**Background**

Schools and hobby shops want a small electric car, sold as a kit, that shows pupils aged ten and up how a drive trades speed for pull. It is a four-wheel-drive toy car with a three-speed belt drive. The pupil builds it, runs it on a table, changes speed and compares. It has no steering, body or remote control.

**Goals**

- Three speeds, changed by hand without tools, with the drive in plain view. Each is at least 2.5 times the next.
- The fastest lies between 0.1 and 0.25 m/s, so that a child can catch the car.
- In its slowest speed it climbs a 10° ramp. Switched off there, it stays put.
- Pupils can screw their own additions to it.

**Constraints**

- Volume: 20,000 kits a year.
- Cost: at most €3 for the parts of a kit, without cells.
- Supply: 3 V from two AA cells (IEC R6, up to Ø14.5 × 50.5 mm), changed without tools, with an on-off switch.
- The finished car, wires included, fits a storage tray 200 mm long, 105 mm wide and 90 mm deep.
- Mass with cells: at most 180 g.
- At least 15 mm of ground clearance, for pencils and cables on the table.
- Pupils have a small cross-head screwdriver, a soldering iron and glue. There is no press, so everything else goes together by hand.
- If the wheels are held with the switch on, no part may warm by more than 50 K, however long it lasts.
- A sideways push of 20 N on the middle of a wheel leaves no lasting bend.
- Children will push the car along while it is switched off. That must not break the drive.
- Use is indoors, dry, at 10 to 40 °C.

## Design

**How slow is slow enough**

Two AA cells suit a stock size 130 motor: 9,700 rpm at 0.74 mN m, 3.5 mN m stalled. The ground clearance asks for large wheels, so I take Ø63 tyres, which roll 198 mm a turn. Even 0.25 m/s is only 76 rpm at the wheel, so the fastest speed needs a reduction well over 100.

At 155 g the ramp asks 0.155 × 9.81 × sin 10° × 31.5 = 8.3 N mm at the axles. With 3 for rolling, that is about 11.

One worm stage of 24 and a belt step of 2.88 up would leave 8.3 to 1, and 3.8 m/s. Four spur stages of 8 and 36 teeth give 410 to 1, or 142 after the belt step, but take eight gears and can roll back on the ramp. Two worm stages of 24 give 576 with two worms and two gears. The worm's lead angle is 5.7°, shallow enough for friction to lock it. I take two worms, with the belt between them.

**Three steps in plain view**

Two upright shafts stand 43 mm apart and carry stepped pulleys above the roof of a small tower. The steps are Ø9.5, Ø18 and Ø24, stacked in opposite order on the two shafts. Between the two middle pulleys there are 25 mm for fingers.

The band is 1.2 mm square and sits in grooves 1.5 deep, so the outer steps give (24 − 3 + 1.2) / (9.5 − 3 + 1.2) = 2.88. The loop measures about 130 mm on the outer steps and 133 on the middle one, so one band of 115 mm serves all three.

| Band | Reduction | Speed at 9,700 rpm |
|---|---|---|
| top | 200 | 0.16 m/s |
| middle | 576 | 0.056 m/s |
| bottom | 1,660 | 0.019 m/s |

**What each shaft gets**

I assume 35 % efficiency for a worm stage and 90 % for the band.

- Pulley shaft: 0.74 × 24 × 0.35 = 6.2 N mm.
- Worm shaft, band on top: 6.2 / 2.88 × 0.9 = 1.9 N mm. Band at the bottom: the band slips at about 10.
- Front axle: 1.9 × 24 × 0.35 = 16 N mm on top and about 84 at the bottom, against 11 on the ramp.

One rubber band on each side drives the rear axle at 1 to 1. Their four pulleys are the same Ø18 piece as the middle steps, so one mould serves six places.

**A motor laid askew**

The motor hangs flat under the roof, and its worm must pass the pulley shaft at 8.5 mm. Laid straight along the car, the worm would reach 11.5 mm from the middle line, into a post whose ribs begin at 9. The 31 mm wide motor holder would also overhang the plate. Turned by 26°, the motor crosses the middle line and everything fits.

A rim 2.2 high under the roof stops the motor at both ends within 0.1, so worm thrust doesn't rest on friction. The holder is a moulded ABS saddle. Its legs stop 0.4 short of the roof, so its two screws squeeze any can from 15.1 to 15.4 over the flats.

**Plates and posts**

The base is 120 × 37 × 2.5. A lower plate and a top plate, both 60 × 37 × 1.5, carry the upright shafts in plain Ø2.2 holes. Posts 35 long leave 16 mm under the motor's fuse for spare lead.

The battery box can't lie on the base, because the rear axle crosses there. It sits on a 60 mm deck on 15 mm posts, 7.5 clear of the axle.

In 1 mm steel the four plates would weigh about 67 g; in ABS they weigh about 18. Steel would take the car to about 200 g, over the limit of 180, so they are ABS. Rows of Ø1.8 holes at a pitch of 5 in the base and the deck take pupils' own screws, and those in the base take the brackets' too.

**Plain rod and pushed-on hubs**

Axles and upright shafts are Ø2 C45 wire, cut to 85 and 56 mm and nickel plated. The cost aim rules out ball bearings, flats and set screws. Every hub has a Ø1.92 bore and is pushed on by hand with about 110 N at most at the nominal fit, or 150 for a worm of bone-dry nylon. That stretches the bore by 4 %, so hubs are in ductile plastics: PP for pulleys, wheels and collars, nylon for worms, acetal for gears. Apart from the collars, hubs are tight over a short grip only; a Ø2.05 guide keeps them square.

The axle gear's grip is only 1.6 long, which makes it the overload clutch. It slips at about 110 N mm, or 3.5 N at the tyres.

Axle brackets are 1.2 mm DC01. A 20 N side push gives 20 × 5.9 / 2.28 = 52 MPa at the bend. The foot has only 4.7 mm of width left beside its screw holes and relies on the screw heads to clamp it: unclamped, it sees 20 × 5.9 / 1.13 = 104 MPa, under the 140 at which soft strip may yield. In 0.8 strip it would be 244.

**Processes at 20,000 a year**

The solid plastic pieces are injection moulded, with 0.5 to 1° of draft on plates, posts and wheels. That also gives the blind shaft seats and the motor's rim for nothing, which cutting from sheet could not. Pulley grooves and worm threads need slides. Brackets come from a progressive die, and tyres are die-cut from 8 mm EVA foam. Motor, screws, bands, fuse and the switched battery box with leads are stock.

**Wiring and a held wheel**

The red lead runs through a resettable fuse to the motor, and the switch lies in the black lead. Both leads loop behind the box, pass under the deck and coil in the tower. The fuse holds 0.75 A and trips at 1.3 A. A stall on weak cells may draw only 1 A, so the fuse is glued to the can, whose heat lowers its trip point.

**Building it and changing cells**

1. Screw the lower plate and brackets to the base, with the longer bracket screws in front. Hold the gear between the front brackets, feed both axles through, then add collars, side pulleys and bands.
2. Screw on the posts and deck, and press the box on its hook-and-loop pad.
3. Press a worm and a collar on one upright shaft, and turn it down past the axle gear into its seat. Press a gear and a collar on the other and stand it in its seat.
4. Press the second worm on the motor, fit the fuse, clamp the motor under the roof, solder the leads beside the car, then lower the roof and screw it down.
5. Press on the stepped pulleys, fit the band, and press on the wheels.

For new cells, the box lifts off and its lid slides open.

**Check against the brief**

- Three speeds by hand, in view: met. Step 2.88 against 2.5: met.
- Top speed: 0.16 m/s at rated load, about 0.20 when running light, between the 0.1 and 0.25 asked. Met by calculation.
- Ramp, and staying put on it: ample by calculation while the clutch is fresh, since even the loosest lighter one holds 24 N mm against 11, and the worms lock above a friction of about 0.1, where 35 % efficiency means 0.17; to be tested, also with the loosest clutch after it has relaxed.
- Pupils' additions: met, by the rows of Ø1.8 holes in base and deck.
- 3 V from two AA cells, changed without tools, with a switch: met. The bays are Ø14.8 for cells up to Ø14.5, and the springs have travel left at 50.5 long.
- Tray: about 178 × 94 × 79 mm with the lead loop, in a tray of 200 × 105 × 90. Met.
- Mass: 155 g, estimated; to be weighed.
- Clearance: 19 mm under the screw heads, against 15. Met.
- Assembly by hand: pushes of about 110 N, and up to 150 for a dry worm; to be tried with pupils, also at the tightest fit, where 0.13 of interference instead of 0.08 can ask 1.6 times as much. If that is too hard, the hubs need closer bores or shorter grips. Pushed that hard, a Ø2 rod can come through its hub into a hand, so the kit needs a moulded pusher with a blind hole that takes the rod's end. The hole is 23 deep, since up to 22.9 of rod stands out of a hub.
- Held wheels: to be tested. The band slips first, or at the slower steps the lighter clutch, at up to about 10 / (24 × 0.35) = 1.2 N mm on the motor, a third of its stall torque, so the fuse may not trip and the heat and wear of both band and clutch need a long trial. If the motor itself stalls, it should warm by about 45 K, an estimate.
- Side push at the wheel's middle: met by calculation. Even unclamped, the bracket's foot sees 104 MPa against 140. At the tyre's edge the same 20 N gives 20 × 31.5 / 0.785 = 800 MPa and would bend the axle.
- Pushing by hand: not met by calculation, and the weakest point. The clutch puts 110 / 6 = 18 N on a tooth, about where a single tooth starts to yield. It must slip at half that, 55 N mm, still five times what the ramp asks; the grip for it has to be found by trial, and at the bottom step, probably the middle one too, it will slip before the band. The trial must include the loosest gears: tolerances can cut the interference from 0.08 to 0.035, which leaves 24 N mm, and 12 once half the hold has relaxed, against 11 on the ramp. That is too thin, so the gear's bore also needs a closer tolerance. A slipping gear also creeps along its axle under the worm's sideways push, so the lower plate has two ribs on each side of it, which stop it within 0.4.
- Indoor use up to 40 °C: to be tested, because the press grips may lose half their hold as the plastic relaxes.
- €3: not costed; all parts, pusher included, must be priced at 20,000 kits before release. Plain rod, shared pulleys and stock units serve it.

I accept three more compromises. Bracket screws bite only 2.5 mm of plate at the rear and 2.3 in front. Screws 6 long would stand out under the base by up to 2.3 and could scratch a child, so they are 5 long in front and 4 at the rear, which leaves at most 0.3. One bracket for both axles makes the chassis lean by 1°. With the band on top, its pull on the upright bearings costs extra current.

For you as the buyer: the model that follows doesn't yet have the lighter clutch with its closer bore tolerance, and that holds up its release. The pusher, a tool beside the car, isn't drawn yet either, and must be before kits go out.

design.py (build123d, millimetres) builds the pieces and their assembly, and ends with product, the parts list, where each made piece names the folder of its shop programs. Its other words: bodies: what moves as one, the first standing still; joins: how the copies of a body hold; joints: a tree, each at 0 in the pose drawn; holds_by: the pair that keeps a setting, or hand, or load; stops: copies that meet at the end of a range; couples: gears, screws, belts and cables; rolls: how it runs on the floor; cables: drawn only; order: each copy with the way it comes from, and how far; show: about six seconds of the product at work; along: threaded on before the wire is fixed; in_place: wound, tied or threaded where it sits; yearly: how many are made in a year; spec: the ratings, loads, sizes and flows of such a product; lead: screwed in along its way; drives: what moves each axis; tolerances: datums, sizes and fits that matter, by piece. Part 1 of 2:

FILE: design.py
"""Three-speed belt-drive kit car: motor, worm, stepped pulleys, worm, and a band on each side to the rear axle."""

import math

from build123d import *


ON_FLOOR = (Align.CENTER, Align.CENTER, Align.MIN)
HANGING = (Align.CENTER, Align.CENTER, Align.MAX)
DRAFT = 1
RIB_DRAFT = 0.5
SHUT_OFF_DRAFT = 3
ROOT_R = 0.5  # inside corners of the mouldings

# Shafts and their fits: plain 2 mm rod, with every hub pressed on by hand
SHAFT_D = 2
PRESS_BORE, GUIDE_BORE = 1.92, 2.05  # a long hub is tight over its grip, and the rest of its bore keeps it square
WHEEL_GRIP, WORM_GRIP, PULLEY_GRIP = 3.5, 3, 2  # they go on with about 100, 100 and 60 N
GEAR_GRIP = 1.6  # the overload clutch: it slips at about 110 N mm, about where a tooth starts to yield; the grip that slips at half that is still to be found by trial
BORE_BAND, ROD_BAND = [-0.035, 0.03], [-0.015, 0.015]  # core pins are sized on trial shots, and the rod stays as drawn
RUNNING_BORE = 2.2
LEAD_IN = 0.3
END_PLAY = 0.2  # each way, set with a slip of card
AXLE_L = 85
UPRIGHT_L = 56
COLLAR_D, COLLAR_L = 4.5, 2
SEAT_D, SEAT_LAND = 2.6, 3  # blind seats in the base carry the upright shafts, and the solid plate reaches this far from their middles

# Wheels
WHEELBASE, TRACK = 90, 85
TYRE_D, TYRE_W = 63, 8
TYRE_GRIP = 1.5  # the foam is cut this much under the rim and stretched on
RIM_D, RIM_W, RIM_WALL = 51, 8.6, 1.8
SPOKES, SPOKE_TIP_W, SPOKE_ROOT_R, WEB_T, WEB_D = 9, 2.2, 2.8, 2.6, 20
WEB_HOLES, WEB_HOLE_D, WEB_HOLE_CIRCLE = 4, 2, 14.5
WHEEL_HUB_D, WHEEL_HUB_L = 6, 5.5

# Tapping screws for plastics
SCREW_D, SCREW_PITCH, PILOT_D, CLEARANCE_D = 2.3, 0.8, 1.8, 2.5
PAN_L, SHORT_PAN_L, PAN_D, PAN_H = 5, 4, 3.8, 1.5  # blunt, since the short ones stand out by 0.3 under the base at the rear brackets
WASHER_D, WASHER_T, DOME_D, DOME_H = 6.5, 0.4, 4.2, 1.3
POST_SCREW_L, DECK_SCREW_L, HOLDER_SCREW_L, COVER_SCREW_L = 10, 8, 8, 6

# Green plates: one pattern of slots and holes to each bay of 60
PLATE_W, BAY, GREEN_T, CORNER_R = 37, 60, 2.5, 0.5
HOLE_PITCH, HOLE_ROW = 5, 16
SLOTS, SLOT_PITCH, SLOT_W, SLOT_L = 5, 6, 3, 50
SCALLOP_DEPTH = 0.6
FRONT_Y = -15  # the front axle is at y = 0, the rear is toward +y
DECK_Y = FRONT_Y + BAY

# Orange plates and posts
ORANGE_T = 1.5
WINDOW_W, WINDOW_L = 2.8, 10
GEAR_RIB_L, GEAR_RIB_T, GEAR_RIB_H, GEAR_RIB_PITCH = 8, 1, 3, 4  # their ends, flush with the window, stop the axle gear when it slips and creeps
SLIT_MOUTH, SLIT_THROAT = 2.4, 1.5
POST_X, LONG_POST_YS, SHORT_POST_YS = 12, (-8.5, 38.5), (51.5, 98.5)
LONG_POST_L, SHORT_POST_L = 35, 15
POST_D, POST_FLANGE_D, POST_FLANGE_T = 4.9, 8, 0.8
POST_RIBS_D, POST_RIB_T = 6.4, 1.5
NEST_H, NEST_T, NEST_PLAY = 2.2, 0.9, 0.1  # rim under the top plate that the motor lies in

# Axle brackets
BRACKET_T, BRACKET_BEND_R, BRACKET_L, BRACKET_FOOT = 1.2, 0.4, 9.5, 5  # in 0.8 strip the foot could yield under a side push of 20 N
BRACKET_CORNER_R, BRACKET_TIP_R, BRACKET_SCREW_HOLE = 0.8, 2, 2.4
AXLE_HEIGHT, SPARE_HOLE_HEIGHT, SPARE_HOLE_D = 6.5, 3.2, 1.5

# Worm stages, both alike: module 0.5, one start, right hand, nylon on acetal
MODULE, PRESSURE_ANGLE, GEAR_TEETH = 0.5, 20, 24
GEAR_FACE, GEAR_L, GEAR_THINNING = 2, 4, 0.1
WORM_D, WORM_L, WORM_RUN_OUT, WORM_THINNING = 6, 10, 0.8, 0.15
WORM_LEAD = math.pi * MODULE
WORM_CENTRES = (WORM_D - 2 * MODULE + GEAR_TEETH * MODULE) / 2

# Pulleys: three sizes, stacked to a cone on each upright shaft; the middle size also carries the side bands
SMALL_D, MIDDLE_D, LARGE_D = 9.5, 18, 24
PULLEY_L, PULLEY_RIM, PULLEY_LIP, PULLEY_WALL, HUB_D = 5.5, 3.5, 0.8, 1.5, 5
GROOVE_DEPTH, GROOVE_ROOT = 1.5, 1.3
BAND = 1.2
CONE_CENTRES = 43

# Motor, size 130: it lies askew under the top plate, so that its worm passes the pulley shaft
MOTOR_D, MOTOR_FLATS, CAN_L, CAP_L, CAN_WALL = 20.4, 15.4, 20.1, 5, 0.6
NOSE_D, NOSE_L, TAIL_D, TAIL_L, MOTOR_SHAFT_L = 6.15, 1.6, 10, 2.1, 11.8
BUSH_D, BUSH_BORE = 4.6, 2.06
MAGNET_BORE, MAGNET_L, CORE_D, CORE_L, CORE_Z = 13.8, 12, 13, 8, -9
COMMUTATOR_D, COMMUTATOR_L, BRUSH_T, BRUSH_W, BRUSH_Z = 3.6, 5, 0.2, 2.2, -22.2
POLES, POLE_W, POLE_SHOE_T, COIL_T, COIL_L, COIL_R = 3, 1.8, 1, 1.6, 2.6, 2.2
TAG_X, TAG_Y, TAG_ROOT_X, CAN_TAB = 6.5, 9.6, 3.6, (3, 2.5)
MOTOR_SKEW, MOTOR_FACE = 26, 10.2  # the can's face, measured from the middle of the holder
HOLDER_SCREWS, HOLDER_W, HOLDER_T, HOLDER_LEG, HOLDER_TAPER = 25.2, 31, 5.5, 16, 6
HOLDER_STRAP_W, HOLDER_STRAP_T = 18, 1.6
HOLDER_GAP, HOLDER_PILOT_L = 0.4, 12  # the screws draw this gap shut, and so squeeze any can from 15.1 to 15.4
FUSE_Z, FUSE_D, FUSE_T, FUSE_PITCH, FUSE_WIRE, FUSE_LEG = -16.6, 7.1, 3.1, 5.1, 0.5, 6.3  # it lies on the can's lower flat

# Battery box for two AA cells (IEC R6), a stock unit that comes with its switch and leads; y from its front face, z from its underside
BOX_W, BOX_L, BOX_H, BOX_R, BOX_EDGE_R, BOX_WALL, BOX_SEAM = 33, 68.5, 18.5, 3, 0.5, 1.3, 9.5
BOX_Y, BOX_PLAY, RIB_T = 47.5, 0.15, 1.1
SEAM_GROOVE, END_SEAM = 0.15, 1.5
SUNK = 0.3  # how far a rib starts inside its wall
BOX_SLOT_AT, BOX_SLOT = (8.5, 4.3), (7, 2)
LEAD_HOLE_AT, LEAD_HOLE_D, LEAD_D = (11.3, 13), 3.2, 1.3
LUG_X, LUG_Z, LUG_WINDOW = 9.3, 7.5, (5, 1.5)
TAB_W, LID_TRAVEL = 7, 3.5
TONGUE_W, TONGUE_L, TONGUE_T, TONGUE_SLIT, TONGUE_CRANK = 7, 11.5, 1, 1.2, (3, 5.5)  # about 5 N a mm at the barb
BARB, BARB_L, LID_LEAD_IN = 0.7, 1.5, 0.5
TOE_X, TOE_W, TOE_T, TOE_L = 13.1, 1.6, 1.2, 4.5
CELL_D, CELL_L, CELL_X, CELL_Z = 14.3, 50.3, 7.5, BOX_H / 2
CELL_BAY_D, CRADLE_YS, CRADLE_H = 14.8, (18, 42), 4.2
CONTACT_T, CONTACT_SLOT, CONTACT_W, CONTACT_H, CONTACT_LAP = 0.4, 0.5, 9, 15.7, 1
PIP_D, PIP_H = 1.6, 0.8  # the pip reaches past the guides to the shortest plus button, and centres a spring
CONTACT_NOTCH, CONTACT_R, LEAD_GAP, LEAD_GAP_TOP = (8, 3), 0.5, 3.4, 14.5
CONTACT_BARB, CONTACT_BARB_L, CONTACT_BARB_YS = 0.35, 1.5, (10, 12.5)
SPRING_D, SPRING_WIRE, SPRING_L = 4.8, 0.5, 5  # four coils, 7.9 long when free, which press with 5.8 N
SWITCH_AT, SWITCH_WINDOW, KNOB, KNOB_H, SWITCH_TRAVEL = (-5, 62.7), (7, 4), 3, 3.5, 3
SWITCH_BODY, SWITCH_PIN_L, SWITCH_STOP_H = (11.4, 5.6, 5), 3, 3
COVER_Z, COVER_T, COVER_BOSS_X, COVER_BOSS_D = 4.6, 1.2, -12.9, 4.2
RELIEF_L = 2.2
PAD, PAD_Y = (26, 30, 2), 78  # hook and loop, so that the box lifts off for new cells

# Heights in the chassis
AXLE_Z = TYRE_D / 2
FLOOR_Z = AXLE_Z - AXLE_HEIGHT  # top of the lower plate
BASE_TOP = FLOOR_Z - ORANGE_T
BASE_Z = BASE_TOP - GREEN_T
REAR_AXLE_Z = BASE_TOP + AXLE_HEIGHT
ROOF_Z = FLOOR_Z + LONG_POST_L  # underside of the top plate
DECK_Z = BASE_TOP + SHORT_POST_L
BOX_Z = DECK_Z + GREEN_T + PAD[2]
CONE_Z = ROOF_Z + ORANGE_T + END_PLAY
UPRIGHT_Z = CONE_Z + 3 * PULLEY_L - UPRIGHT_L  # the foot stands in its seat, and the top pulley is pressed down until it is flush
MOTOR_Z = ROOF_Z - MOTOR_FLATS / 2
MOTOR_GEAR_Z = MOTOR_Z - GEAR_FACE / 2
THRUST_COLLAR_Z = MOTOR_GEAR_Z + GEAR_L
THRUST_COLLAR_L = ROOF_Z - 2 * END_PLAY - THRUST_COLLAR_Z  # it holds about 100 N; the worm lifts with 19 N when the axle gear slips
GROOVE_Z = PULLEY_L - PULLEY_RIM / 2

# Places in plan
WORM_SHAFT_Y = -WORM_CENTRES
PULLEY_SHAFT_Y = WORM_SHAFT_Y + CONE_CENTRES
HOLDER_Y = PULLEY_SHAFT_Y - WORM_CENTRES / math.sin(math.radians(MOTOR_SKEW))
COLLAR_X = PLATE_W / 2 + BRACKET_T + END_PLAY
SIDE_PULLEY_X = COLLAR_X + COLLAR_L
LONG_POSTS = [(side * POST_X, y) for y in LONG_POST_YS for side in (-1, 1)]
SHORT_POSTS = [(side * POST_X, y) for y in SHORT_POST_YS for side in (-1, 1)]
UPRIGHTS = [(0, WORM_SHAFT_Y), (0, PULLEY_SHAFT_Y)]
SEATS = [(x, y - FRONT_Y) for x, y in UPRIGHTS]  # from the front end of the base
FRONT_BRACKET_HOLES = [(side * HOLE_ROW, way * HOLE_PITCH / 2) for side in (-1, 1) for way in (-1, 1)]
HOLDER_HOLES = [tuple(Vector(side * HOLDER_SCREWS / 2, 0).rotate(Axis.Z, MOTOR_SKEW) + (0, HOLDER_Y))[:2] for side in (-1, 1)]

# Places in the battery box
CEILING = BOX_H - BOX_WALL
BRIDGE_Y, BRIDGE_W = BOX_WALL + BOX_PLAY, 2 * CELL_X + CONTACT_W
LID_Y = BRIDGE_Y + 0.05
END_CONTACT_Y = BRIDGE_Y + CONTACT_T + SPRING_L + CELL_L + PIP_H
PARTITION_Y = END_CONTACT_Y + CONTACT_T
CONTACT_Z = CEILING - CONTACT_H
TAB_Y = BOX_L - 2 * BOX_WALL - BOX_PLAY
ROOM_W = BOX_W - 2 * BOX_WALL
COVER_BOSS = (COVER_BOSS_X, SWITCH_AT[1])
COVER_Y = (PARTITION_Y + BOX_WALL + BOX_PLAY, TAB_Y - BOX_PLAY)

# The front brackets stand on the lower plate and the rear ones on the base, so the chassis leans forward
PITCH = math.degrees(math.atan2(ORANGE_T, WHEELBASE))
CHASSIS = Pos(0, 0, AXLE_Z) * Rot(PITCH, 0, 0) * Pos(0, 0, -AXLE_Z)
BOX = CHASSIS * Pos(0, BOX_Y, BOX_Z)
HOLDER = CHASSIS * Pos(0, HOLDER_Y, ROOF_Z) * Rot(0, 0, MOTOR_SKEW)
MOTOR = HOLDER * Pos(0, MOTOR_FACE, -MOTOR_FLATS / 2) * Rot(-90, 0, 0)


def slope(degrees):
    return math.tan(math.radians(degrees))


def tangent(start, centre, radius):
    """Where a line from start touches the circle, on the side anticlockwise from start."""
    away = Vector(start) - Vector(centre)
    angle = math.atan2(away.Y, away.X) + math.acos(radius / away.length)
    return centre[0] + radius * math.cos(angle), centre[1] + radius * math.sin(angle)


def circles(part, radius, z):
    return [e for e in part.edges().filter_by(GeomType.CIRCLE) if abs(e.radius - radius) < 0.2 and abs(e.arc_center.Z - z) < 0.01 and e.is_closed]


def green_plate(bays, seats=()):
    """Slotted plate with a row of screw holes all round; its left edge runs through a further row. Between two seats the slot is shortened."""
    length = bays * BAY
    count = round(length / HOLE_PITCH)
    with BuildPart() as plate:
        with BuildSketch(Plane.XY.offset(GREEN_T)):
            with Locations((0, length / 2)):
                RectangleRounded(PLATE_W, length, CORNER_R)
                with GridLocations(SLOT_PITCH, BAY, SLOTS, bays):
                    RectangleRounded(SLOT_W, SLOT_L, CORNER_R, mode=Mode.SUBTRACT)
            if seats:
                with Locations((0, BAY / 2)):
                    Rectangle(SLOT_PITCH, BAY - HOLE_PITCH)
                with Locations((0, sum(y for _, y in seats) / 2)):
                    RectangleRounded(SLOT_W, CONE_CENTRES - 2 * SEAT_LAND, CORNER_R, mode=Mode.SUBTRACT)
        extrude(amount=-GREEN_T, taper=DRAFT)
        with BuildSketch():
            with Locations((0, length / 2)):
                with GridLocations(2 * HOLE_ROW, HOLE_PITCH, 2, count):
                    Circle(PILOT_D / 2)
                with GridLocations(SLOT_PITCH, length - HOLE_PITCH, SLOTS, 2):
                    Circle(PILOT_D / 2)
            with Locations((-PLATE_W / 2 - PILOT_D / 2 + SCALLOP_DEPTH, length / 2)):
                with GridLocations(0, HOLE_PITCH, 1, count):
                    Circle(PILOT_D / 2)
        extrude(amount=GREEN_T, mode=Mode.SUBTRACT)
        if seats:
            with BuildSketch(Plane.XY.offset(GREEN_T)), Locations(*seats):
                Circle(SEAT_D / 2)
            extrude(amount=UPRIGHT_Z - BASE_TOP, taper=DRAFT, mode=Mode.SUBTRACT)
    return plate.part


def make_base_plate():
    return green_plate(2, SEATS)


def make_deck():
    return green_plate(1)


def orange_plate(screws, entry_z):
    """Plate with its screw holes and the bearings of both upright shafts, which enter from the face at entry_z."""
    with BuildPart(mode=Mode.PRIVATE) as plate:
        with BuildSketch(Plane.XY.offset(ORANGE_T)), Locations((0, FRONT_Y + BAY / 2)):
            RectangleRounded(PLATE_W, BAY, CORNER_R)
        extrude(amount=-ORANGE_T, taper=DRAFT)
        with Locations(*UPRIGHTS):
            Hole(RUNNING_BORE / 2)
        chamfer(circles(plate, RUNNING_BORE / 2, entry_z), LEAD_IN)
        with Locations(*screws):
            Hole(CLEARANCE_D / 2)
    return plate.part


def make_lower_plate():
    with BuildPart() as plate:
        add(orange_plate(LONG_POSTS + FRONT_BRACKET_HOLES, ORANGE_T))
        with BuildSketch(Plane.XY.offset(ORANGE_T)):  # window under the axle gear
            RectangleRounded(WINDOW_W, WINDOW_L, CORNER_R)
        extrude(amount=-ORANGE_T, taper=-DRAFT, mode=Mode.SUBTRACT)
        with BuildSketch(Plane.XY.offset(ORANGE_T)), GridLocations(WINDOW_W + GEAR_RIB_L, GEAR_RIB_PITCH, 2, 2):  # two ribs on each side of the gear
            Rectangle(GEAR_RIB_L, GEAR_RIB_T)
        extrude(amount=GEAR_RIB_H, taper=RIB_DRAFT)
    return plate.part


def make_top_plate():
    nest_w = 2 * math.sqrt((MOTOR_D / 2) ** 2 - (MOTOR_FLATS / 2 - NEST_H) ** 2) + NEST_PLAY / 2
    nest_l = CAN_L + CAP_L + 2 * NEST_PLAY
    with BuildPart() as plate:
        add(orange_plate(LONG_POSTS + HOLDER_HOLES, 0))
        with BuildSketch():  # slit from the rear edge, narrower than the pulley shaft where it meets its hole
            Polygon((SLIT_THROAT / 2, PULLEY_SHAFT_Y), (SLIT_MOUTH / 2, DECK_Y), (-SLIT_MOUTH / 2, DECK_Y), (-SLIT_THROAT / 2, PULLEY_SHAFT_Y), align=None)
        extrude(amount=ORANGE_T, mode=Mode.SUBTRACT)
        # The nest stops the size 130 motor (20.4 x 15.4 x 25.1) at both ends and both flanks, and so aims its worm
        with BuildSketch(), Locations(Pos(0, HOLDER_Y) * Rot(0, 0, MOTOR_SKEW) * Pos(0, MOTOR_FACE - (CAN_L + CAP_L) / 2)):
            RectangleRounded(nest_w + 2 * NEST_T, nest_l + 2 * NEST_T, ROOT_R + NEST_T)
            RectangleRounded(nest_w, nest_l, ROOT_R, mode=Mode.SUBTRACT)
        extrude(amount=-NEST_H, taper=DRAFT)
        fillet(plate.edges(Select.LAST).group_by(Axis.Z)[-1], NEST_T / 3)
    return plate.part


def post(length):
    """Flanged spacer with four ribs; its bore takes a tapping screw from each end."""
    bore, mouth, waist = PILOT_D / 2, PILOT_D / 2 + LEAD_IN, PILOT_D / 2 - length / 2 * slope(RIB_DRAFT)
    with BuildPart() as spacer:
        Cylinder(POST_FLANGE_D / 2, POST_FLANGE_T, align=ON_FLOOR)
        with BuildSketch(Plane.XY.offset(POST_FLANGE_T)):
            Circle(POST_D / 2)
            Rectangle(POST_RIBS_D, POST_RIB_T)
            Rectangle(POST_RIB_T, POST_RIBS_D)
        extrude(amount=length - POST_FLANGE_T, taper=RIB_DRAFT)
        with BuildSketch(Plane.XZ):
            Polygon((0, 0), (mouth, 0), (bore, LEAD_IN), (waist, length / 2), (bore, length - LEAD_IN), (mouth, length), (0, length), align=None)
        revolve(axis=Axis.Z, mode=Mode.SUBTRACT)
    return spacer.part


def make_long_post():
    return post(LONG_POST_L)


def make_short_post():
    return post(SHORT_POST_L)


def bracket_flank():
    """Where the upright's slanted edge meets its round tip: (across, height)."""
    return tangent((BRACKET_L / 2, BRACKET_T + BRACKET_BEND_R), (0, AXLE_HEIGHT), BRACKET_TIP_R)


def make_axle_bracket():
    """The upright's inner face is x = 0; the foot points to -x."""
    knee = BRACKET_T + BRACKET_BEND_R
    across, height = bracket_flank()
    with BuildPart() as bracket:
        with BuildSketch() as foot:
            with Locations((-BRACKET_BEND_R, 0)):
                Rectangle(BRACKET_FOOT - BRACKET_BEND_R, BRACKET_L, align=(Align.MAX, Align.CENTER))
            fillet(foot.vertices().group_by(Axis.X)[0], BRACKET_CORNER_R)
            with Locations((HOLE_ROW - PLATE_W / 2, 0)), GridLocations(0, HOLE_PITCH, 1, 2):
                Circle(BRACKET_SCREW_HOLE / 2, mode=Mode.SUBTRACT)
        extrude(amount=BRACKET_T)
        revolve(bracket.faces().sort_by(Axis.X)[-1], Axis((-BRACKET_BEND_R, 0, knee), (0, -1, 0)), 90)
        with BuildSketch(Plane.YZ):
            with BuildLine():
                Polyline((-across, height), (-BRACKET_L / 2, knee), (BRACKET_L / 2, knee), (across, height))
                ThreePointArc((across, height), (0, AXLE_HEIGHT + BRACKET_TIP_R), (-across, height))
            make_face()
            with Locations((0, AXLE_HEIGHT)):
                Circle(RUNNING_BORE / 2, mode=Mode.SUBTRACT)
            with Locations((0, SPARE_HOLE_HEIGHT)):
                Circle(SPARE_HOLE_D / 2, mode=Mode.SUBTRACT)
        extrude(amount=BRACKET_T, dir=(1, 0, 0))
    return bracket.part


def shaft(length):
    with BuildPart() as rod:
        Cylinder(SHAFT_D / 2, length, align=ON_FLOOR)
        chamfer(rod.edges().filter_by(GeomType.CIRCLE), LEAD_IN)
    return rod.part


def make_axle():
    return shaft(AXLE_L)


def make_upright_shaft():
    return shaft(UPRIGHT_L)


def press_bore(start, end, grip=None, blind=False):
    """Bore for a 2 mm shaft, with a lead-in at each open end. With a grip, only that length next to its end is tight."""
    tight, guide, mouth = PRESS_BORE / 2, GUIDE_BORE / 2, (GUIDE_BORE + LEAD_IN) / 2
    lead_in = math.copysign(LEAD_IN, end - start)
    last = end if blind else end - lead_in
    first = last - math.copysign(grip, lead_in) if grip else start + lead_in
    near_end = [(mouth, start), (guide, start + lead_in), (guide, first - lead_in)] if grip else [(mouth, start)]
    far_end = [] if blind else [(mouth, end)]
    with BuildPart(mode=Mode.PRIVATE) as bore:
        with BuildSketch(Plane.XZ):
            Polygon((0, start), *near_end, (tight, first), (tight, last), *far_end, (0, end), align=None)
        revolve(axis=Axis.Z)
    return bore.part


def stop_collar(length):
    with BuildPart() as collar:
        Cylinder(COLLAR_D / 2, length, align=ON_FLOOR)
        add(press_bore(0, length), mode=Mode.SUBTRACT)
    return collar.part


def make_collar():
    return stop_collar(COLLAR_L)


def make_thrust_collar():
    """Bears an upright shaft's lift against the top plate; on the pulley shaft it butts on the gear's hub."""
    return stop_collar(THRUST_COLLAR_L)


def pulley(diameter, dished=True):
    """Hub at z = 0, flat face on top."""
    r, root, under = diameter / 2, diameter / 2 - GROOVE_DEPTH, PULLEY_L - PULLEY_RIM
    with BuildPart() as wheel:
        with BuildSketch(Plane.XZ):
            Polygon((0, under), (r, under), (r, under + PULLEY_LIP), (root, GROOVE_Z - GROOVE_ROOT / 2), (root, GROOVE_Z + GROOVE_ROOT / 2),
                    (r, PULLEY_L - PULLEY_LIP), (r, PULLEY_L), (0, PULLEY_L), align=None)
        revolve(axis=Axis.Z)
        floor = PULLEY_L - PULLEY_WALL if dished else under
        if dished:
            with BuildSketch(Plane.XY.offset(under)):
                Circle(root - PULLEY_WALL)
            extrude(amount=floor - under, taper=SHUT_OFF_DRAFT, mode=Mode.SUBTRACT)
            fillet(circles(wheel, root - PULLEY_WALL, floor), ROOT_R)
        with BuildSketch(Plane.XY.offset(floor)):
            Circle(HUB_D / 2)
        extrude(amount=-floor, taper=DRAFT)
        fillet(circles(wheel, HUB_D / 2, floor), ROOT_R)
        add(press_bore(0, PULLEY_L, PULLEY_GRIP), mode=Mode.SUBTRACT)
    return wheel.part


def make_small_pulley():
    return pulley(SMALL_D, dished=False)


def make_middle_pulley():
    return pulley(MIDDLE_D)


def make_large_pulley():
    return pulley(LARGE_D)


def band(first_d, second_d, centres):
    """Square rubber band as it lies in the grooves of two pulleys, the second at +y."""
    with BuildPart() as loop:
        with BuildSketch():
            for thickness, mode in ((BAND, Mode.ADD), (0, Mode.SUBTRACT)):
                a, b = (d / 2 - GROOVE_DEPTH + thickness for d in (first_d, second_d))
                sine = (a - b) / centres
                cosine = math.sqrt(1 - sine**2)
                with BuildLine():
                    near = ThreePointArc((-a * cosine, a * sine), (0, -a), (a * cosine, a * sine))
                    far = ThreePointArc((b * cosine, centres + b * sine), (0, centres + b), (-b * cosine, centres + b * sine))
                    Line(near @ 1, far @ 0)
                    Line(far @ 1, near @ 0)
                make_face(mode=mode)
        extrude(amount=BAND / 2, both=True)
    return loop.part


def make_speed_band():
    return band(SMALL_D, LARGE_D, CONE_CENTRES)


def make_side_band():
    return band(MIDDLE_D, MIDDLE_D, math.hypot(WHEELBASE, ORANGE_T))


def make_worm():
    """At z = 0 the middle of the groove lies on +x."""
    pitch_r = WORM_D / 2 - MODULE
    root, beyond = pitch_r - 1.25 * MODULE, WORM_D / 2 + 0.1

    def half_gap(r):
        return WORM_LEAD / 4 + WORM_THINNING / 2 + (r - pitch_r) * slope(PRESSURE_ANGLE)

    with BuildPart() as turn:
        with BuildLine() as path:
            Helix(WORM_LEAD, WORM_LEAD, pitch_r)
        with BuildSketch(Plane.XZ):
            Polygon((root, -half_gap(root)), (beyond, -half_gap(beyond)), (beyond, half_gap(beyond)), (root, half_gap(root)), align=None)
        sweep(path=path.line, is_frenet=True)
    with BuildPart() as worm:
        with BuildSketch(Plane.XZ):  # the thread runs out on a cone at each end, so that it leaves no feather edge
            Polygon((0, 0), (root + 0.2, 0), (WORM_D / 2, WORM_RUN_OUT), (WORM_D / 2, WORM_L - WORM_RUN_OUT), (root + 0.2, WORM_L), (0, WORM_L), align=None)
        revolve(axis=Axis.Z)
        for k in range(-1, math.ceil(WORM_L / WORM_LEAD) + 1):
            with Locations((0, 0, k * WORM_LEAD)):
                add(turn.part, mode=Mode.SUBTRACT)
        add(press_bore(0, WORM_L, WORM_GRIP), mode=Mode.SUBTRACT)
    return worm.part


def make_worm_gear():
    """Straight involute teeth, thinned to run with the worm; one tooth points to +x, the hub to +z."""
    pitch_r = GEAR_TEETH * MODULE / 2
    base_r, root_r, tip_r = pitch_r * math.cos(math.radians(PRESSURE_ANGLE)), pitch_r - 1.25 * MODULE, pitch_r + MODULE

    def involute(r):
        angle = math.acos(min(base_r / r, 1))
        return math.tan(angle) - angle

    def flank(r, side):
        angle = (WORM_LEAD / 2 - GEAR_THINNING) / (2 * pitch_r) + involute(pitch_r) - involute(r)
        return r * math.cos(angle), side * r * math.sin(angle)

    with BuildSketch() as tooth:
        with BuildLine():
            for side in (-1, 1):
                Line(flank(root_r - 0.1, side), flank(base_r, side))
                ThreePointArc(flank(base_r, side), flank(pitch_r, side), flank(tip_r, side))
            Line(flank(tip_r, -1), flank(tip_r, 1))
            Line(flank(root_r - 0.1, -1), flank(root_r - 0.1, 1))
        make_face()
    with BuildPart() as gear:
        with BuildSketch():
            Circle(root_r)
            with PolarLocations(0, GEAR_TEETH):
                add(tooth.sketch)
        extrude(amount=GEAR_FACE)
        with BuildSketch(Plane.XY.offset(GEAR_FACE)):
            Circle(HUB_D / 2)
        extrude(amount=GEAR_L - GEAR_FACE, taper=DRAFT)
        fillet(circles(gear, HUB_D / 2, GEAR_FACE), ROOT_R)
        add(press_bore(GEAR_L, 0, GEAR_GRIP), mode=Mode.SUBTRACT)
    return gear.part


def make_wheel():
    """The web lies about z = 0; the hub points to -z, toward the car."""
    outer, inner, lean = RIM_D / 2, RIM_D / 2 - RIM_WALL, RIM_W / 2 * slope(DRAFT)
    reach = math.pi / SPOKES - math.asin(SPOKE_TIP_W / 2 / inner)
    corner = (inner * math.cos(reach), inner * math.sin(reach))
    nose = tangent(corner, (WEB_D / 2 + SPOKE_ROOT_R, 0), SPOKE_ROOT_R)
    with BuildSketch() as window:
        with BuildLine():
            ThreePointArc((nose[0], -nose[1]), (WEB_D / 2, 0), nose)
            Line(nose, corner)
            ThreePointArc(corner, (inner, 0), (corner[0], -corner[1]))
            Line((corner[0], -corner[1]), (nose[0], -nose[1]))
        make_face()
        fillet(window.vertices().group_by(Axis.X)[-1], ROOT_R)
    with BuildPart() as wheel:
        with BuildSketch(Plane.XZ):
            Polygon((0, -WEB_T / 2), (inner, -WEB_T / 2), (inner + lean, -RIM_W / 2), (outer - lean, -RIM_W / 2), (outer, 0),
                    (outer - lean, RIM_W / 2), (inner + lean, RIM_W / 2), (inner, WEB_T / 2), (0, WEB_T / 2), align=None)
        revolve(axis=Axis.Z)
        with BuildSketch():
            with PolarLocations(0, SPOKES):
                add(window.sketch)
            with PolarLocations(WEB_HOLE_CIRCLE / 2, WEB_HOLES):
                Circle(WEB_HOLE_D / 2)
        extrude(amount=WEB_T / 2, both=True, mode=Mode.SUBTRACT)
        with BuildSketch(Plane.XY.offset(-WEB_T / 2)):
            Circle(WHEEL_HUB_D / 2)
        extrude(amount=-WHEEL_HUB_L, taper=DRAFT)
        fillet(circles(wheel, WHEEL_HUB_D / 2, -WEB_T / 2), ROOT_R)
        chamfer(circles(wheel, outer, RIM_W / 2) + circles(wheel, outer, -RIM_W / 2), 0.2)
        add(press_bore(-WEB_T / 2 - WHEEL_HUB_L, (AXLE_L - TRACK) / 2, WHEEL_GRIP, blind=True), mode=Mode.SUBTRACT)
    return wheel.part


def make_tyre():
    with BuildPart() as tyre:
        with BuildSketch():
            Circle(TYRE_D / 2)
            Circle((RIM_D - TYRE_GRIP) / 2, mode=Mode.SUBTRACT)
        extrude(amount=TYRE_W / 2, both=True)
    return tyre.part


def motor_section(inset=0):
    """The flat-sided outline of the 130 motor."""
    with BuildSketch(mode=Mode.PRIVATE) as section:
        Circle(MOTOR_D / 2 - inset)
        Rectangle(MOTOR_D + 2, MOTOR_FLATS - 2 * inset, mode=Mode.INTERSECT)
    return section.sketch


def holder_seat():
    """The motor's outline, opened toward the top plate."""
    with BuildPart(mode=Mode.PRIVATE) as seat:
        with BuildSketch(Plane.XZ), Locations((0, -MOTOR_FLATS / 2)):
            add(motor_section())
            mouth = MOTOR_D / 2 + MOTOR_FLATS * slope(SHUT_OFF_DRAFT)
            Polygon((MOTOR_D / 2, 0), (mouth, MOTOR_FLATS), (-mouth, MOTOR_FLATS), (-MOTOR_D / 2, 0), align=None)
        extrude(amount=HOLDER_W, both=True)
    return seat.part


def make_motor_holder():
    """Saddle that clamps the motor (20.4 x 15.4) into its nest under the top plate, which lies at z = 0."""
    top, shrink = Plane.XY.offset(-HOLDER_GAP), HOLDER_LEG * slope(DRAFT)
    with BuildPart() as holder:
        with BuildSketch(top):
            RectangleRounded(HOLDER_W, HOLDER_T, 2)
        with BuildSketch(Plane.XY.offset(-HOLDER_LEG)):
            RectangleRounded(HOLDER_W - 2 * HOLDER_LEG * slope(HOLDER_TAPER), HOLDER_T - 2 * shrink, 1.5)
        loft()
        with BuildSketch(Plane.XY.offset(-HOLDER_LEG)):
            Rectangle(HOLDER_STRAP_W, HOLDER_T - 2 * shrink - 0.2)
        extrude(amount=HOLDER_LEG - MOTOR_FLATS - HOLDER_STRAP_T, taper=DRAFT)
        add(holder_seat(), mode=Mode.SUBTRACT)
        with BuildSketch(top), GridLocations(HOLDER_SCREWS, 0, 2, 1):
            Circle(PILOT_D / 2)
        extrude(amount=-HOLDER_PILOT_L, taper=RIB_DRAFT, mode=Mode.SUBTRACT)
    return holder.part


def make_motor_can():
    """The motor's face is z = 0, its shaft points to +z and its tags to +y."""
    with BuildPart() as can:
        extrude(motor_section(), amount=-CAN_L)
        fillet(can.edges().group_by(Axis.Z)[-1], 1)
        Cylinder(NOSE_D / 2, NOSE_L, align=ON_FLOOR)
        extrude(Plane.XY.offset(-1) * motor_section(CAN_WALL), amount=-CAN_L, mode=Mode.SUBTRACT)
        with Locations((0, 0, NOSE_L - CAN_WALL)):
            Cylinder(BUSH_D / 2, CAN_L, align=HANGING, mode=Mode.SUBTRACT)
        Hole(SHAFT_D / 2 + 0.4)
        with BuildSketch(Plane.XY.offset(-CAN_L)):  # two tabs hold the end cap
            add(motor_section())
            add(motor_section(CAN_WALL), mode=Mode.SUBTRACT)
            Rectangle(2 * MOTOR_D, CAN_TAB[0], mode=Mode.INTERSECT)
        extrude(amount=-CAN_TAB[1])
    return can.part


def make_motor_bush():
    with BuildPart() as bush:
        Cylinder(BUSH_D / 2, NOSE_L + CAN_WALL, align=HANGING)
        Hole(BUSH_BORE / 2)
    return bush.part


def make_motor_magnet():
    with BuildPart() as magnet:
        with BuildSketch():
            add(motor_section(CAN_WALL))
            Circle(MAGNET_BORE / 2, mode=Mode.SUBTRACT)
            with Locations((4, 0)):
                Rectangle(MOTOR_D, MOTOR_D, align=(Align.MIN, Align.CENTER), mode=Mode.INTERSECT)
        extrude(amount=MAGNET_L / 2, both=True)
    return magnet.part


def make_motor_brush():
    """Leaf on the commutator and solder tag in one strip."""
    leaf = [(COMMUTATOR_D / 2, -1.5), (COMMUTATOR_D / 2, 2), (TAG_ROOT_X, 5.5)]
    knee, tip = (TAG_ROOT_X, TAG_Y - 0.4), (TAG_X + 0.8, TAG_Y + 0.3)
    back = [(x + BRUSH_T, y) for x, y in leaf] + [(knee[0] + BRUSH_T, knee[1] - BRUSH_T), (tip[0], tip[1] - BRUSH_T)]
    with BuildPart() as brush:
        with BuildSketch():
            Polygon(*back, tip, knee, *leaf[::-1], align=None)
        extrude(amount=BRUSH_W / 2, both=True)
    return brush.part


def make_motor_end_cap():
    with BuildPart() as cap:
        extrude(motor_section(), amount=-CAP_L)
        fillet(cap.edges().group_by(Axis.Z)[0], 0.6)
        extrude(motor_section(CAN_WALL), amount=1.5)
        with Locations((0, MOTOR_FLATS / 2, -0.4)):  # terminal block
            Box(9.5, 2, CAP_L - 1.2, align=HANGING)
        with Locations((0, 0, -CAP_L)):
            Cylinder(TAIL_D / 2, TAIL_L, align=HANGING)
        fillet(cap.edges().group_by(Axis.Z)[0], 0.5)
        extrude(Plane.XY.offset(1 - CAP_L) * motor_section(CAN_WALL + 1), amount=CAP_L + 1, mode=Mode.SUBTRACT)
        Cylinder(BUSH_BORE / 2, CAP_L + TAIL_L - 0.6, align=HANGING, mode=Mode.SUBTRACT)
        with GridLocations(MOTOR_D, 0, 2, 1):  # notches for the can's tabs
            Box(2 * CAN_WALL + 0.3, CAN_TAB[0], CAP_L, align=HANGING, mode=Mode.SUBTRACT)
        with Locations((0, 0, BRUSH_Z + CAN_L)):
            add(make_motor_brush(), mode=Mode.SUBTRACT)
            add(make_motor_brush(), rotation=(0, 180, 0), mode=Mode.SUBTRACT)
    return cap.part


def make_motor_rotor():
    """Shaft, three-pole core and commutator."""
    tail = CAN_L + CAP_L + TAIL_L - 0.8
    with BuildPart() as rotor:
        with Locations((0, 0, -tail)):
            add(shaft(tail + MOTOR_SHAFT_L))
        with BuildSketch(Plane.XY.offset(CORE_Z)):
            Circle(CORE_D / 2)
            Circle(CORE_D / 2 - POLE_SHOE_T, mode=Mode.SUBTRACT)
            with PolarLocations(CORE_D / 2, POLES, start_angle=180 / POLES):
                Rectangle(4 * POLE_SHOE_T, POLE_W, mode=Mode.SUBTRACT)
            with PolarLocations(0, POLES):
                Rectangle((CORE_D - POLE_SHOE_T) / 2, POLE_W, align=(Align.MIN, Align.CENTER))
            Circle(SHAFT_D)
        extrude(amount=CORE_L / 2, both=True)
        with Locations((0, 0, BRUSH_Z + 1)):
            Cylinder(COMMUTATOR_D / 2, COMMUTATOR_L)
        with Locations((0, 0, -1.4)):  # thrust sleeve behind the front bush
            Cylinder(1.6, 1.2, align=HANGING)
    return rotor.part


def make_motor_coil():
    with BuildPart() as coil:
        with BuildSketch(Plane.YZ.offset(COIL_R)):
            RectangleRounded(POLE_W + 2 * COIL_T, CORE_L + 2 * COIL_T, COIL_T)
            Rectangle(POLE_W, CORE_L, mode=Mode.SUBTRACT)
        extrude(amount=COIL_L)
    return coil.part


def box_section(inset=0):
    """Across the battery box: widest at the seam, with draft above and below."""
    half, top, bottom = BOX_W / 2 - inset, BOX_H - inset, inset
    upper, lower = half - (top - BOX_SEAM) * slope(DRAFT), half - (BOX_SEAM - bottom) * slope(DRAFT)
    with BuildSketch(mode=Mode.PRIVATE) as section:
        Polygon((lower, bottom), (half, BOX_SEAM), (upper, top), (-upper, top), (-half, BOX_SEAM), (-lower, bottom), align=None)
        levels = section.vertices().group_by(Axis.Y)
        fillet(levels[0] + levels[-1], BOX_R - inset)
    return Plane.XZ * section.sketch


def box_body():
    with BuildPart(mode=Mode.PRIVATE) as body:
        extrude(box_section(), amount=BOX_L, dir=(0, 1, 0))
        ends = body.edges().group_by(Axis.Y)
        fillet(ends[0] + ends[-1], BOX_EDGE_R)
        with BuildPart(mode=Mode.SUBTRACT):  # fine grooves mark the lid's seam, and the end wall of the case
            with Locations((0, 0, BOX_SEAM)):
                with Locations((0, BOX_WALL, 0)):
                    Box(BOX_W, BOX_L, 2 * SEAM_GROOVE, align=(Align.CENTER, Align.MIN, Align.CENTER))
                with Locations((0, BOX_L - END_SEAM, 0)):
                    Box(BOX_W, SEAM_GROOVE, BOX_H, align=ON_FLOOR)
            extrude(box_section(SEAM_GROOVE), amount=BOX_L - SEAM_GROOVE, dir=(0, 1, 0), mode=Mode.SUBTRACT)
    return body.part


def box_room(*side_view):
    """The room inside the box, bounded at its ends by a side view of (y, z) corners."""
    with BuildPart(mode=Mode.PRIVATE) as room:
        with BuildSketch(Plane.YZ):
            Polygon(*side_view, align=None)
        extrude(amount=BOX_W, both=True)
        extrude(box_section(BOX_WALL), amount=BOX_L, both=True, mode=Mode.INTERSECT)
    return room.part


def case_room():
    return box_room((BOX_WALL, 0), (BOX_L - BOX_WALL + BOX_PLAY, 0), (BOX_L - BOX_WALL, CEILING), (BRIDGE_Y, CEILING))


def lid_room():
    return box_room((-BOX_L, 0), (BOX_L - BOX_WALL - BOX_PLAY + 0.05, 0), (BOX_L - BOX_WALL + BOX_PLAY, CEILING), (-BOX_L, CEILING))


def cradles(root, height):
    """Ribs that bed the cells, standing on the wall at z = root."""
    with BuildPart(mode=Mode.PRIVATE) as ribs:
        with BuildSketch(Plane.XY.offset(root - math.copysign(SUNK, height))), Locations(*[(0, y) for y in CRADLE_YS]):
            Rectangle(ROOM_W + SUNK, BOX_WALL)
        extrude(amount=height, taper=DRAFT)
        with BuildSketch(Plane.XZ), Locations((-CELL_X, CELL_Z), (CELL_X, CELL_Z)):
            Circle(CELL_BAY_D / 2)
        extrude(amount=-BOX_L, mode=Mode.SUBTRACT)
    return ribs.part


def toe_windows():
    """The two openings in the case's front wall that take the lid's toes."""
    with BuildPart(mode=Mode.PRIVATE) as windows:
        with Locations((0, 0, BOX_WALL + TOE_T / 2)), GridLocations(2 * TOE_X, 0, 2, 1):
            Box(TOE_W + 2 * BOX_PLAY, BRIDGE_Y, TOE_T + 2 * BOX_PLAY, align=(Align.CENTER, Align.MIN, Align.CENTER))
    return windows.part


def make_battery_case():
    """Upper half of the box, with the whole front wall; it holds cells, contacts and switch."""
    root_z, guide_t, boss_z = CEILING + SUNK, CONTACT_SLOT + RIB_T, COVER_Z + COVER_T
    root = Plane.XY.offset(root_z)
    behind, before = (Align.CENTER, Align.MIN), (Align.CENTER, Align.MAX)
    with BuildPart() as case:
        add(box_body())
        with BuildSketch(Plane.YZ):  # the lid's share
            Polygon((BOX_WALL, 0), (BOX_L, 0), (BOX_L, BOX_SEAM), (BOX_WALL + BOX_PLAY * BOX_SEAM / CEILING, BOX_SEAM), align=None)
        extrude(amount=BOX_W, both=True, mode=Mode.SUBTRACT)
        add(case_room(), mode=Mode.SUBTRACT)
        add(cradles(CEILING, -CRADLE_H))
        # Partition, and slotted guides for the three contacts
        with BuildSketch(root):
            with Locations((0, BRIDGE_Y + guide_t)):
                Rectangle(ROOM_W + 2 * SUNK, guide_t + SUNK, align=before)
                Rectangle(BRIDGE_W - 2 * CONTACT_LAP, 2 * guide_t, align=before, mode=Mode.SUBTRACT)
            with Locations((0, BRIDGE_Y + CONTACT_SLOT)):
                Rectangle(BRIDGE_W, guide_t, align=before, mode=Mode.SUBTRACT)
            with Locations((0, PARTITION_Y - guide_t)):
                Rectangle(ROOM_W + 2 * SUNK, guide_t + BOX_WALL, align=behind)
            with Locations((0, PARTITION_Y)), GridLocations(2 * CELL_X, 0, 2, 1):
                Rectangle(CONTACT_W, CONTACT_SLOT, align=before, mode=Mode.SUBTRACT)
                Rectangle(CONTACT_W - 2 * CONTACT_LAP, guide_t, align=before, mode=Mode.SUBTRACT)
        extrude(amount=BOX_SEAM + BOX_PLAY - root_z, taper=RIB_DRAFT)
        # The partition goes on into the lid; the leads pass through its two gaps
        with BuildSketch(Plane.XY.offset(BOX_SEAM + BOX_PLAY)), Locations((0, PARTITION_Y + BOX_WALL / 2)):
            Rectangle(ROOM_W - 3 * BOX_PLAY, RIB_T)
        extrude(amount=COVER_Z - BOX_SEAM - BOX_PLAY, taper=RIB_DRAFT)
        with BuildSketch(), Locations((0, PARTITION_Y + BOX_WALL / 2)), GridLocations(2 * CELL_X, 0, 2, 1):
            Rectangle(LEAD_GAP, BOX_WALL + 2 * SUNK)
        extrude(amount=LEAD_GAP_TOP, taper=RIB_DRAFT, mode=Mode.SUBTRACT)
        # Boss for the switch cover, webbed to the corner, and the switch's end stop
        with BuildSketch(root), Locations(COVER_BOSS):
            Circle(COVER_BOSS_D / 2)
        extrude(amount=boss_z - root_z, taper=RIB_DRAFT)
        with BuildSketch(root), Locations((COVER_BOSS_X - RIB_T / 2, SWITCH_AT[1] - RIB_T / 2)):
            Rectangle(COVER_BOSS_D - SUNK, COVER_BOSS_D + RIB_T + SUNK)
        extrude(amount=BOX_SEAM + SUNK - root_z, taper=RIB_DRAFT)
        with BuildSketch(Plane.XY.offset(boss_z)), Locations(COVER_BOSS):
            Circle(PILOT_D / 2)
        extrude(amount=CEILING - RIB_T - boss_z, taper=RIB_DRAFT, mode=Mode.SUBTRACT)
        with BuildSketch(root), Locations((SWITCH_AT[0] + SWITCH_BODY[0] / 2 + BOX_PLAY + RIB_T / 2, SWITCH_AT[1] - RIB_T / 2)):
            Rectangle(RIB_T, SWITCH_BODY[1] + RIB_T)
        extrude(amount=-SWITCH_STOP_H, taper=DRAFT)
        # Two tabs reach into the lid, and their lugs into its windows
        with BuildSketch(root), Locations((0, TAB_Y)), GridLocations(2 * LUG_X, 0, 2, 1):
            Rectangle(TAB_W, 2 * RIB_T, align=behind)
        extrude(amount=COVER_Z - root_z, taper=RIB_DRAFT)
        with Locations((0, TAB_Y + BOX_WALL, BOX_SEAM)):
            Box(BOX_W, 2 * BOX_WALL, BOX_SEAM, align=(*behind, Align.MAX), mode=Mode.SUBTRACT)
        with BuildSketch(Plane.XZ.offset(-TAB_Y - BOX_WALL)), Locations((0, LUG_Z)), GridLocations(2 * LUG_X, 0, 2, 1):
            Rectangle(LUG_WINDOW[0] - 2 * BOX_PLAY, LUG_WINDOW[1] - 2 * BOX_PLAY)
        extrude(amount=-BOX_WALL, taper=SHUT_OFF_DRAFT)
        # Openings
        with BuildSketch(Plane.XY.offset(BOX_H)):
            with Locations(SWITCH_AT):
                RectangleRounded(*SWITCH_WINDOW, 0.3)
            with Locations(BOX_SLOT_AT):
                RectangleRounded(*BOX_SLOT, 0.3)
        extrude(amount=-BOX_WALL, taper=DRAFT, mode=Mode.SUBTRACT)
        with BuildSketch(Plane.XZ.offset(-BOX_L)), Locations(LEAD_HOLE_AT):
            Circle(LEAD_HOLE_D / 2)
        extrude(amount=BOX_L - TAB_Y, mode=Mode.SUBTRACT)
        with BuildSketch(Plane.XZ), Locations((0, BOX_WALL)):  # window for the lid's tongue
            Rectangle(TONGUE_W + 2 * BOX_PLAY, TONGUE_T + BARB + 2 * BOX_PLAY, align=(Align.CENTER, Align.MIN))
        extrude(amount=-BRIDGE_Y, mode=Mode.SUBTRACT)
        add(toe_windows(), mode=Mode.SUBTRACT)
        with BuildSketch(Plane.YZ), Locations((BRIDGE_Y, BOX_WALL)):  # lead-in on the window's sill
            Rectangle(LID_LEAD_IN * math.sqrt(2), LID_LEAD_IN * math.sqrt(2), rotation=45)
        extrude(amount=TONGUE_W / 2 + BOX_PLAY, both=True, mode=Mode.SUBTRACT)
        # Where the contacts' barbs have bitten into the ends of their slots
        with BuildSketch(Plane.XZ.offset(-BRIDGE_Y - CONTACT_T)), Locations((0, CONTACT_Z)):
            add(contact_blank(BRIDGE_W))
        with BuildSketch(Plane.XZ.offset(-PARTITION_Y)), Locations((-CELL_X, CONTACT_Z), (CELL_X, CONTACT_Z)):
            add(contact_blank(CONTACT_W))
        extrude(amount=CONTACT_T, mode=Mode.SUBTRACT)
    return case.part


def make_battery_lid():
    """Lower half of the box: it slides forward, onto the case's lugs and into its front wall, until its tongue clicks."""
    top = BOX_WALL + TONGUE_T
    with BuildPart() as lid:
        add(box_body())
        with Locations((0, LID_Y, 0)):
            Box(BOX_W, BOX_L, BOX_SEAM, align=(Align.CENTER, Align.MIN, Align.MIN), mode=Mode.INTERSECT)
        add(lid_room(), mode=Mode.SUBTRACT)
        add(cradles(BOX_WALL, CRADLE_H))
        with BuildSketch(Plane.XZ.offset(-BOX_L)), Locations((0, LUG_Z)), GridLocations(2 * LUG_X, 0, 2, 1):
            Rectangle(*LUG_WINDOW)
        extrude(amount=2 * BOX_WALL, mode=Mode.SUBTRACT)
        # Rib that backs the switch cover against a finger on the knob
        with BuildSketch(Plane.XY.offset(BOX_WALL - SUNK)), Locations((SWITCH_AT[0], COVER_Y[0])):
            Rectangle(RIB_T, BOX_L - BOX_WALL + SUNK - COVER_Y[0], align=(Align.CENTER, Align.MIN))
        extrude(amount=COVER_Z - BOX_PLAY - BOX_WALL + SUNK, taper=RIB_DRAFT)
        # Two stiff toes hold the front end up, so that the tongue bears no weight
        with BuildSketch(Plane.YZ.offset(TOE_X), Plane.YZ.offset(-TOE_X)):
            Polygon((BOX_PLAY, BOX_WALL), (LID_Y, BOX_WALL), (LID_Y, BOX_WALL - SUNK), (TOE_L, BOX_WALL - SUNK), (TOE_L - TOE_T, BOX_WALL + TOE_T),
                    (BOX_PLAY, BOX_WALL + TOE_T), align=None)
        extrude(amount=TOE_W / 2, both=True)
        chamfer(lid.edges().group_by(Axis.Y)[0], LID_LEAD_IN - 0.1)
        # Spring tongue: pressed from below, it lets the lid slide off
        Box(TONGUE_W + 2 * TONGUE_SLIT, TONGUE_L, BOX_WALL, align=(Align.CENTER, Align.MIN, Align.MIN), mode=Mode.SUBTRACT)
        with BuildSketch(Plane.YZ):
            high, low = TONGUE_CRANK
            Polygon((TONGUE_L, 0), (TONGUE_L, BOX_WALL), (low, BOX_WALL), (high + TONGUE_T / 2, top), (-BARB_L, top), (-BARB_L, BOX_WALL + LID_LEAD_IN),
                    (-3 * BOX_PLAY, BOX_WALL - BARB), (-BOX_PLAY, BOX_WALL - BARB), (-BOX_PLAY, BOX_WALL), (high, BOX_WALL), (low, 0), align=None)
        extrude(amount=TONGUE_W / 2, both=True)
    return lid.part


def make_switch_cover():
    """Closes the room of the switch from below; its two rails hold the switch against the ceiling."""
    rail_h = CEILING - SWITCH_BODY[2] - COVER_Z - COVER_T
    edge = (SWITCH_BODY[1] - COVER_T) / 2 - 0.1
    with BuildPart() as cover:
        with BuildSketch():
            with Locations((0, sum(COVER_Y) / 2)):
                RectangleRounded(ROOM_W - 3 * BOX_PLAY, COVER_Y[1] - COVER_Y[0], 0.5)
            with Locations(COVER_BOSS):
                Circle(CLEARANCE_D / 2, mode=Mode.SUBTRACT)
        extrude(amount=COVER_T)
        with BuildSketch(Plane.XY.offset(COVER_T)):
            with Locations((SWITCH_AT[0], SWITCH_AT[1] + edge)):
                Rectangle(SWITCH_BODY[0] - 1, COVER_T)
            with Locations((SWITCH_AT[0] + 3, SWITCH_AT[1] - edge)):
                Rectangle(4, COVER_T)
        extrude(amount=rail_h, taper=RIB_DRAFT)
    return cover.part

def pip():
    """The shape of an emboss with walls at 45 degrees, standing on z = 0."""
    with BuildPart(mode=Mode.PRIVATE) as cone:
        Cone(PIP_D / 2 + PIP_H, PIP_D / 2, PIP_H, align=ON_FLOOR)
    return cone.part


def contact_blank(width):
    """A contact's outline. It is pushed toward +y into its slot, and two barbs on each edge keep it there."""
    with BuildSketch(mode=Mode.PRIVATE) as blank:
        RectangleRounded(width, CONTACT_H, CONTACT_R, align=(Align.CENTER, Align.MIN))
        with Locations(*[(0, y) for y in CONTACT_BARB_YS]):
            Polygon((-width / 2 - CONTACT_BARB, 0), (width / 2 + CONTACT_BARB, 0), (width / 2, CONTACT_BARB_L), (-width / 2, CONTACT_BARB_L), align=None)
    return blank.sketch


def make_bridge_contact():
    """Joins the two cells; notched for the lid's tongue."""
    with BuildPart() as contact:
        with BuildSketch():
            add(contact_blank(BRIDGE_W))
            Rectangle(*CONTACT_NOTCH, align=(Align.CENTER, Align.MIN), mode=Mode.SUBTRACT)
        extrude(amount=CONTACT_T)
        for z, mode in ((CONTACT_T, Mode.ADD), (0, Mode.SUBTRACT)):
            with Locations((0, CONTACT_H / 2, z)), GridLocations(2 * CELL_X, 0, 2, 1):
                add(pip(), mode=mode)
    return contact.part


def make_end_contact():
    """Its lead is soldered to its back, through the gap in the partition."""
    with BuildPart() as contact:
        extrude(contact_blank(CONTACT_W), amount=CONTACT_T)
        for z, mode in ((CONTACT_T, Mode.ADD), (0, Mode.SUBTRACT)):
            with Locations((0, CONTACT_H / 2, z)):
                add(pip(), mode=mode)
    return contact.part


def make_cell_spring():
    with BuildPart() as spring:
        Cylinder(SPRING_D / 2, SPRING_L, align=ON_FLOOR)
        Hole(SPRING_D / 2 - SPRING_WIRE)
    return spring.part


def make_cell():
    with BuildPart() as cell:
        Cylinder(CELL_D / 2, CELL_L - 1.2, align=ON_FLOOR)
        chamfer(cell.edges().filter_by(GeomType.CIRCLE), 0.4)
        Cylinder(2.55, CELL_L, align=ON_FLOOR)
    return cell.part


def make_switch_body():
    with BuildPart() as body:
        Box(*SWITCH_BODY, align=HANGING)
        Box(KNOB + SWITCH_TRAVEL, KNOB + 0.2, 2, align=HANGING, mode=Mode.SUBTRACT)
        with Locations((0, 0, -0.5)):
            Box(KNOB + SWITCH_TRAVEL + 2.4, KNOB + 1.2, 1.7, align=HANGING, mode=Mode.SUBTRACT)
        with Locations((0, 0, -SWITCH_BODY[2])), GridLocations(SWITCH_TRAVEL, 0, 3, 1):
            Box(0.4, 1.4, SWITCH_PIN_L, align=HANGING)
    return body.part


def make_switch_knob():
    with BuildPart() as knob:
        Box(KNOB, KNOB, KNOB_H, align=ON_FLOOR)
        with BuildSketch(Plane.XZ), Locations((0, KNOB_H)), GridLocations(0.75, 0, 3, 1):  # grip
            Rectangle(0.3, 0.3, rotation=45)
        extrude(amount=KNOB, both=True, mode=Mode.SUBTRACT)
        Box(KNOB, KNOB, 1, align=HANGING)
        with Locations((0, 0, -0.55)):
            Box(KNOB + 2, KNOB + 1, 1.6, align=HANGING)
    return knob.part


def make_fuse():
    """Radial PTC disc with its legs toward -x; one is bent back to the motor's tag, the other takes the red lead."""
    with BuildPart() as fuse:
        Cylinder(FUSE_D / 2, FUSE_T, rotation=(90, 0, 0))
        fillet(fuse.edges().filter_by(GeomType.CIRCLE), 0.8)
        with BuildSketch(Plane.YZ), Locations((0, FUSE_PITCH / 2)):
            Circle(FUSE_WIRE / 2)
        extrude(amount=-FUSE_LEG)
        with BuildLine() as leg:
            FilletPolyline((0, 0, -FUSE_PITCH / 2), (-FUSE_LEG, 0, -FUSE_PITCH / 2), (-FUSE_LEG, 0, BRUSH_Z - BRUSH_W / 2 - FUSE_Z), radius=0.8)
        with BuildSketch(Plane.YZ), Locations((0, -FUSE_PITCH / 2)):
            Circle(FUSE_WIRE / 2)
        sweep(path=leg.line)
    return fuse.part


def make_lead_relief():
    """Hot-melt glue that beds both leads in their hole."""
    with BuildPart() as relief:
        with BuildSketch():
            Circle(LEAD_HOLE_D / 2 - 0.02)
            SlotOverall(2 * LEAD_D + 0.1, LEAD_D + 0.1, rotation=90, mode=Mode.SUBTRACT)
        extrude(amount=RELIEF_L)
    return relief.part


def make_box_pad():
    with BuildPart() as pad:
        Box(*PAD, align=ON_FLOOR)
    return pad.part


def tapping_screw(length, head_d, head_h, washer_t=0):
    """Cross-recessed screw with a blunt end; the face under its head is z = 0."""
    top = washer_t + head_h
    with BuildPart() as screw:
        with BuildSketch(Plane.XZ):
            with BuildLine():
                Polyline((0, top), (0, -length), (PILOT_D / 2 - 0.1, -length), (SCREW_D / 2, SCREW_PITCH - length), (SCREW_D / 2, 0), (head_d / 2, 0), (head_d / 2, top - 0.8))
                RadiusArc((head_d / 2, top - 0.8), (0.9, top), -1.3)
                Line((0.9, top), (0, top))
            make_face()
        revolve(axis=Axis.Z)
        if washer_t:
            Cylinder(WASHER_D / 2, washer_t, align=ON_FLOOR)
        for plane in (Plane.XZ, Plane.YZ):
            with BuildSketch(plane):
                Polygon((-0.4, top - 1.2), (0.4, top - 1.2), (1.3, top), (-1.3, top), align=None)
            extrude(amount=0.28, both=True, mode=Mode.SUBTRACT)
    return screw.part


def make_pan_screw():
    return tapping_screw(PAN_L, PAN_D, PAN_H)


def make_short_pan_screw():
    return tapping_screw(SHORT_PAN_L, PAN_D, PAN_H)


def make_cover_screw():
    return tapping_screw(COVER_SCREW_L, PAN_D, PAN_H)


def make_holder_screw():
    return tapping_screw(HOLDER_SCREW_L, PAN_D, PAN_H)


def make_post_screw():
    return tapping_screw(POST_SCREW_L, DOME_D, DOME_H, WASHER_T)


def make_deck_screw():
    return tapping_screw(DECK_SCREW_L, DOME_D, DOME_H, WASHER_T)


def on(x, y, z):
    """A place in the chassis."""
    return CHASSIS * Pos(x, y, z)


def outward(side, x, y, z):
    """A place on an axle, with the piece's z pointing away from the car."""
    return on(side * x, y, z) * Rot(0, side * 90, 0)


def point(frame, x, y, z):
    return list((frame * Pos(x, y, z)).position)


def way(frame, x, y, z):
    return list(((frame * Pos(x, y, z)).position - frame.position).normalized())


AXLES = [(0, AXLE_Z), (WHEELBASE, REAR_AXLE_Z)]
CORNERS = [(side, y, z) for y, z in AXLES for side in (-1, 1)]
WHEEL_CLOCKS = (8, 20, 31, 12)
TOP_RATIO = GEAR_TEETH**2 * (SMALL_D - 2 * GROOVE_DEPTH + BAND) / (LARGE_D - 2 * GROOVE_DEPTH + BAND)  # motor turns to a wheel turn, band on top
MOTOR_WORM_Z = MOTOR_SHAFT_L - WORM_L
MOTOR_MESH_Z = WORM_CENTRES / slope(MOTOR_SKEW) - MOTOR_FACE
FUSE_Y = (MOTOR_FLATS + FUSE_T) / 2

if __name__ == "__main__":
    small, middle, large = make_small_pulley(), make_middle_pulley(), make_large_pulley()
    worm, gear, collar, upright, axle = make_worm(), make_worm_gear(), make_collar(), make_upright_shaft(), make_axle()
    wheel, tyre, bracket, side_band = make_wheel(), make_tyre(), make_axle_bracket(), make_side_band()
    long_post, short_post, pan_screw, post_screw = make_long_post(), make_short_post(), make_pan_screw(), make_post_screw()
    holder_screw, deck_screw, thrust_collar = make_holder_screw(), make_deck_screw(), make_thrust_collar()
    short_pan_screw = make_short_pan_screw()
    magnet, brush, coil = make_motor_magnet(), make_motor_brush(), make_motor_coil()
    end_contact, spring, cell = make_end_contact(), make_cell_spring(), make_cell()
    wheel_places = [outward(side, TRACK / 2, y, z) * Rot(0, 0, clock) for (side, y, z), clock in zip(CORNERS, WHEEL_CLOCKS)]
    upside_down, rearward, forward = Rot(180, 0, 0), Rot(-90, 0, 0), Rot(90, 0, 0)
    assembly = Compound(children=[
        on(0, FRONT_Y, BASE_Z) * make_base_plate(),  # Base plate-1
        on(0, 0, BASE_TOP) * make_lower_plate(),  # Lower plate-1
